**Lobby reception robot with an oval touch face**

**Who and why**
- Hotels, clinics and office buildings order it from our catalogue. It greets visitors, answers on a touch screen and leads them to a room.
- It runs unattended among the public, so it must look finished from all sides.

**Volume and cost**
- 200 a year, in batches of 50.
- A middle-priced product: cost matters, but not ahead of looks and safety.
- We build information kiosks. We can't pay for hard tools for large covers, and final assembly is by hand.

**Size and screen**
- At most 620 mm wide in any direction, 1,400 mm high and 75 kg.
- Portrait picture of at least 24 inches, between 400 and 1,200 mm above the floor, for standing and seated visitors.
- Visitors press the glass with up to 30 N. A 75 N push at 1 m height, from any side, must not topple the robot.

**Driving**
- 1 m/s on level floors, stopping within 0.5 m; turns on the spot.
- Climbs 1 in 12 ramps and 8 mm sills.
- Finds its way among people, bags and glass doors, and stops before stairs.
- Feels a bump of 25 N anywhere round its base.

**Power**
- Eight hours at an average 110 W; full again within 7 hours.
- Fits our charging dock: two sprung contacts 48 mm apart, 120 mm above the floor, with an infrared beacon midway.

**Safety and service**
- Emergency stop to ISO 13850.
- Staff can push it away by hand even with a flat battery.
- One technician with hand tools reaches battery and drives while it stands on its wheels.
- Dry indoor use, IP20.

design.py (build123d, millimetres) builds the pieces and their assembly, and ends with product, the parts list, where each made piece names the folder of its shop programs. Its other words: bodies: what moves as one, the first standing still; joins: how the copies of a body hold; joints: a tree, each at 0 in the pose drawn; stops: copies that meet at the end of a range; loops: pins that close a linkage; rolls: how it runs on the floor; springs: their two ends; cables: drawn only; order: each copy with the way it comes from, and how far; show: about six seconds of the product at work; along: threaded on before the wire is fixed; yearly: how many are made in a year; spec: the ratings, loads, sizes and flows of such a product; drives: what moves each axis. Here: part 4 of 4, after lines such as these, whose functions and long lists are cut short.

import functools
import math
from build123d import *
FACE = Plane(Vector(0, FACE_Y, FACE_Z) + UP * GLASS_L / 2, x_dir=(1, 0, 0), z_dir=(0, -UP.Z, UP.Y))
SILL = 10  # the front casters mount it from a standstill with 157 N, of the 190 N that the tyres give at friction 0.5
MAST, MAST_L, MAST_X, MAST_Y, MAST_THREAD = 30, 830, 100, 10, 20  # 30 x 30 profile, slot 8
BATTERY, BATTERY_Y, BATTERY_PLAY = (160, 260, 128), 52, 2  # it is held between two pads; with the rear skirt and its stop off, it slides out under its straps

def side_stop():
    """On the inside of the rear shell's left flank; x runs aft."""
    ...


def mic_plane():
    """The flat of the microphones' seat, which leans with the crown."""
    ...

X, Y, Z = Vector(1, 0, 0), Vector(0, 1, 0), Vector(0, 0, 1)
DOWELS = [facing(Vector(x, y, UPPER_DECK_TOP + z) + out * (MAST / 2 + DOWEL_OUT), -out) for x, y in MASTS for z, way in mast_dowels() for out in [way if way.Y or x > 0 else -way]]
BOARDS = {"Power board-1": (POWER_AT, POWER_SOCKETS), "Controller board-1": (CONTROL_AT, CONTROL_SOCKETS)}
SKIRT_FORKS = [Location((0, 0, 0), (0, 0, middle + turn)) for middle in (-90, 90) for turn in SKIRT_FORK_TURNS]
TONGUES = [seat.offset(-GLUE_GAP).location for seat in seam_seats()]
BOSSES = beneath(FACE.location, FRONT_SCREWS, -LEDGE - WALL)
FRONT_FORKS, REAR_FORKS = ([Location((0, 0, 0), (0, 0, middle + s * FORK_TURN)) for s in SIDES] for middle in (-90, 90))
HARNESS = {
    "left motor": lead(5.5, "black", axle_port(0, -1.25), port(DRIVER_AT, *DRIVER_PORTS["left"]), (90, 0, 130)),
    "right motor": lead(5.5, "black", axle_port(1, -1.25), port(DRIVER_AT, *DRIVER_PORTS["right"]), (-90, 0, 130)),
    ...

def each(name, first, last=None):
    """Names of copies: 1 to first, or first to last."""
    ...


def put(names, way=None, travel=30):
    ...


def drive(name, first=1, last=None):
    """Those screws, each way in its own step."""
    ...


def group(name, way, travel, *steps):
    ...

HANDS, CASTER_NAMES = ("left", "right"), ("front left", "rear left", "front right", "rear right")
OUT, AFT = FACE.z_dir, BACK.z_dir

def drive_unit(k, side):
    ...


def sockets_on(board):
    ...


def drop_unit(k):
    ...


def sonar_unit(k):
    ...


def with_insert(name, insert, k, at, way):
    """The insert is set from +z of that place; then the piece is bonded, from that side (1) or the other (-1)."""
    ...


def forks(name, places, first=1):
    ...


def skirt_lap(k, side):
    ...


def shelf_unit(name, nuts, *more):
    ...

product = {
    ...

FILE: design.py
    # 6 N m is 69 N at each tyre; a 5 degree ramp at 0.5 m/s2 asks 50, and 2.4 N m of each brake at rest. 1 m/s is 662 degrees a second.
    # The driver brakes at 1.5 m/s2 at most, which asks 34 N m in pitch of the 38 that the casters hold: 0.38 m from 1 m/s, with 50 ms of delay.
    # The brakes alone, as in each emergency stop, take 0.42 m. On a slope it goes 0.5 m/s and brakes at 1 m/s2; down 5 degrees the brakes alone then take 0.28 m.
    # It takes sills at 0.3 m/s, backs at 0.3 at most, and onto the dock at 0.05.
    "drives": [{"joint": f"{hand} wheel", "by": [f"Motor stator-{k}", f"Motor rotor-{k}"], "rated": 6, "peak": 18, "speed": 960, "brake": True} for k, hand in enumerate(HANDS, 1)],
    # It also steers, and turns on the spot, by the difference between its wheels
    "rolls": {"along": [0, -1, 0], "wheels": [*([f"{hand} wheel", f"Tyre-{k}"] for k, hand in enumerate(HANDS, 1)), *([f"{name} roller", f"Caster wheel-{k}"] for k, name in enumerate(CASTER_NAMES, 1))]},
    # Rails
    #   battery   25.6 V (29.2 on charge), 35 Ah, 50 A from the pack's plug to the main fuse block; the dock charges it at 7 A in under 6 hours, with the supplies of screen and computers switched off, through a 10 A fuse and an ideal diode
    #   motors    25.6 V, 2 x 15 A, 40 A for 2 s: 40 A main fuse, contactor, motor driver, on 6 mm2 leads; a 2 A tap fuse guards the thin lead that senses this bus and precharges it through 22 ohm
    #   logic     25.6 V, 6 A: 15 A main fuse, 1.5 mm2 leads, power board (10 A fuse), main switch; on to the converters, navigation computer 1 A, and stop circuit with brakes 0.8 A
    #   hand      0.5 A for the release button: from the battery ahead of the main switch (1 A fuse), or else from the reserve pack, which the dock keeps topped up
    #   12 V      5 A from a converter on the power board: display 2.5 A, lidar 0.35 A behind its own fuse
    #   12 V      5 A from a second converter: interface computer 1.3 A, its amplifier 2 A, its USB devices 0.2 A, fan 0.13 A behind its own fuse
    #   5 V       2.2 A from a third, by the link: controller board 0.15 A, light ring 1 A, light arc 0.4 A, sonars 0.12 A, drop sensors 0.28 A, bumper sensors 0.03 A
    #   3.3 V     0.8 A from a regulator on the controller board: its processor, transceivers and inertial sensor
    # Devices, their driver or input, and their cable
    #   hub motors with encoder and thermistor   motor driver                                        left motor, right motor
    #   brakes, 0.25 A each                      transistor on the power board, behind its relay     left brake, right brake
    #   release button                           feeds the brakes and the driver's release input     release; drive stop
    #   motor driver, battery's gauge            controller board, CAN                               can, battery data
    #   stop buttons, first contacts in series   the relay: it cuts contactor and brakes at once     stop, side stop
    #   stop buttons, second contacts in series  the driver's quick stop, set to free the motors     stop, side stop; drive stop
    #   contactor and its mirror contact         transistor on the power board, behind its relay     coil; the link reads the mirror and the second contact
    #   the driver's supply                      precharge transistor, behind the relay              contactor to tap fuse, bus sense; the link reads it
    #   charge contacts, dock receiver           the link reads their voltage; controller board      charge plus, charge minus; dock
    #   fan                                      12 V on the power board                             fan
    #   supplies of screen and computers         switches on the power board, by the link            display supply, interface supply, navigation supply
    #   six sonars                               controller board, RS-485, behind TVS arrays         front sonars, rear sonars, and from each to the next
    #   drop sensors, bumper sensors             inputs of the controller board                      by their names
    #   light ring, light arc                    transistors on the controller board                 ring, arc
    #   lidar, depth camera, controller board    navigation computer                                 lidar data, depth, host (RS-232)
    #   display, touch sensor                    interface computer                                  video; touch tail, touch
    #   camera, microphones, speakers            interface computer                                  eye, microphones, left speaker, right speaker
    "cables": list(HARNESS.values()),  # a lead of several cores is drawn as one, and the slack for taking off a cover is left out
    "order": [
        put("Chassis plate-1"), *(put([f"Caster plate-{k}", f"Caster fork-{k}", f"Caster wheel-{k}"], -Z) for k in (1, 2, 3, 4)), *drive("Caster screw"), put(each("Skirt mount", 6), -Z),
        put(each("Linear shaft", 4), Z), *drive("Shaft foot screw"), put(each("Droop stop", 4), Z, 150), *drive_unit(1, 1), *drive_unit(2, -1),
        put(["Ball bushing-2", "Ball bushing-4"], Z, 130), put(each("Spring", 2), Z), put(each("Bar bearing", 2), -Z),
        *group("anti-roll bar", -Z, 40, put("Anti-roll bar-1"), put("Bar fork-1", X, 20), put("Bar fork-2", -X, 20)), *drive("Bar fork screw"),
        put(each("Bar bearing", 3, 4), -Z), *drive("Bar bearing screw"), put("Belly plate-1", -Z, 45), *drive("Belly screw"),
        *group("driver panel", Z, 30, put("End panel-1"), put(each("Driver standoff", 4), Y, 10), put("Battery pad-1", Y)), *drive("Panel screw", 1, 2),
        put("Motor driver-1", -Y), *drive("Driver screw"), put(each("Battery strap", 2), Z), *drive("Strap screw"), put(["Contactor-1", "Main fuse-1", "Tap fuse-1"], Z), *drive("Switchgear screw"),
        put("Battery-1", Y, BATTERY[1]), *group("battery stop", Y, 30, put("Battery stop-1"), put("Battery pad-2", -Y)), *drive("Panel screw", 3, 4),
        put(each("Pillar", 4), Z), *drive("Pillar screw"),
        *group("base deck", Z, 80, put("Base deck-1"), put(each("Spring seat", 2), -Z), *drive("Shaft screw", 5, 6),
               put(each("Bump stop", 2) + each("Bumper sensor", 2) + each("Lead clip", 4), -Z), *drive("Bumper sensor screw"), *drive("Clip screw"),
               *group("lidar", -Z, 50, put("Lidar bracket-1"), put("Lidar-1", Z), *drive("Lidar screw")), *drive("Lidar bracket screw"),
               put("Light ring-1", Z), *drive("Ring screw"), put(["Rim seal-1", "Ring LED strip-1"], Z, 45)), *drive("Shaft screw", 1, 4),
        put(each("Post", 4) + each("Harness duct", 2), Z),
        *group("mast", Z, 30, put("Upper deck-1"), *(step for k in (1, 2, 3, 4) for step in drop_unit(k)), *drive("Drop bracket screw"), put([*each("Speaker", 2), "Reserve pack-1"], Z), *drive("Speaker screw"), *drive("Reserve screw"),
               put(each("Mast", 2), Z), *drive("Mast screw"), put(each("Slot nut", 18) + each("Cable holder", 8), Z, MAST_L),
               *(put(f"Dowel-{k}", -Plane(at).z_dir) for k, at in enumerate(DOWELS, 1)), *(put([f"Mast angle-{k}", f"Mast angle-{k + 2}"], way) for k, way in ((1, Y), (2, -Y))), *drive("Angle screw"), *drive("Angle foot screw")), *drive("Post bolt"),
        *shelf_unit("Lower shelf", (1, 2, 5, 6), put(each("Computer nut", 4), -Z, 6)), put("Navigation computer-1", Z), *drive("Computer screw"), *shelf_unit("Upper shelf", (3, 4, 7, 8)), *drive("Shelf screw"),
        *group("boards", Y, 30, put("Board panel-1"), put(each("Panel standoff", 14), -Y, 10), put("Edge strip-1", Z, 15), put("Edge strip-2", -Z, 15),
               *(step for board in BOARDS for step in group(board[:-2].lower(), Y, 15, put(board), put(sockets_on(board), Y, 10))), *drive("Power board screw"), *drive("Controller screw")), *drive("Board panel screw"),
        *group("display", -Y, 60, put(["Display-1", "LCD panel-1"]), put(each("Display rail", 2), -OUT, 35),
               *group("carrier", -OUT, 35, put("Display carrier-1"), put(each("Carrier standoff", 8), OUT, 10)), *drive("Display screw"),
               put(["Interface computer-1", "Touch controller-1"], -OUT), *drive("Interface screw")), *drive("Carrier screw"),
        *group("head", Z, 30, put("Head bracket-1"), put([*each("Camera standoff", 4), "Head grommet-1"], -OUT, 14), put("Visitor camera-1", OUT), *drive("Head screw")), put(each("Lifting eye", 2), Z, 16),
        *group("front skirt", -Y, 320, put("Front skirt-1"), *forks("Skirt fork", SKIRT_FORKS[:3]), *skirt_lap(1, 1), *skirt_lap(2, -1), *(step for k in (1, 2, 3) for step in sonar_unit(k)),
               *group("depth camera", Y, 30, put("Camera bezel-1"), put(each("Bezel insert", 2), Y, 10), put("Depth camera-1", Y, 20), *drive("Depth camera screw"))),
        *group("rear skirt", Y, 280, put("Rear skirt-1"), *forks("Skirt fork", SKIRT_FORKS[3:], 4), *(step for k in (4, 5, 6) for step in sonar_unit(k)),
               *group("charge contacts", -Y, 30, put("Contact block-1"), put(each("Charge contact", 2), Y, 38), put([*each("Contact washer", 2), "Dock receiver-1"], -Y, 22),
                      *(put(names, -Y, 22) for names in (each("Stud nut", 2), each("Ring lug", 2), each("Contact washer", 3, 4), each("Contact nut", 2))))), *drive("Skirt screw"),
        *group("front", -Y, 300, put("Front shell-1"), put("Light arc-1", -OUT), put("Arc LED strip-1", -OUT), *forks("Front fork", FRONT_FORKS),
               *(step for k, at in enumerate(BOSSES, 1) for step in with_insert("Face boss", "Boss insert", k, at, 1)),
               *(step for k, at in enumerate(TONGUES, 1) for step in with_insert("Seam tongue", "Seam insert", k, at, -1)),
               put("Face tape-1", OUT), put("Touch glass-1", OUT)), *drive("Front shell screw"),
        *group("rear", Y, 290, put("Rear shell-1"), put(["Stop button-1", "Main switch-1", "Release button-1"], AFT), put(["Stop contact block-1", "Switch nut-1", "Release nut-1"], -AFT),
               put("Stop button-2", side_stop().z_dir), put("Stop contact block-2", -side_stop().z_dir),
               *forks("Rear fork", REAR_FORKS), *(put(f"Microphone {name}-1", -mic_plane().z_dir, 15) for name in ("seat", "tape", "array")),
               *group("antennas", Z, 45, put("Antenna cover-1"), put(each("Antenna", 2), -Z, 45))), *drive("Seam screw"), *drive("Rear shell screw"),
        *group("hatch", AFT, 60, put("Hatch-1"), put("Fan-1", -AFT), *drive("Fan screw"), put(each("Fan nut", 4), -AFT, 10)), *drive("Hatch screw"),
    ],
    "show": [
        {"light": True, "seconds": 0.5},
        {"move": {"roll": 200}, "seconds": 0.6},
        {"move": {"roll": 260, "left suspension": SILL, "right suspension": SILL}, "seconds": 0.2},
        {"move": {"roll": 320, "left suspension": 0, "right suspension": 0}, "seconds": 0.2},
        {"move": {"roll": 700}, "seconds": 0.9},
        {"move": {"roll": 620, **{f"{name} swivel": 180 for name in CASTER_NAMES}}, "seconds": 0.7},
        {"move": {"roll": -60}, "seconds": 2.6},
        {"move": {"roll": 0, **{f"{name} swivel": 360 for name in CASTER_NAMES}}, "seconds": 0.6},
    ],
    "spec": {"size": [548, 548, 1264], "grams": 65000, "volts": 25.6, "watts": 110, "run_hours": 8, "ip": 20,
             "loads": [{"on": "Touch glass-1", "newtons": 30, "way": list(-OUT), "at": list(FACE.from_local_coords((0, 250, 2)))}]},
}
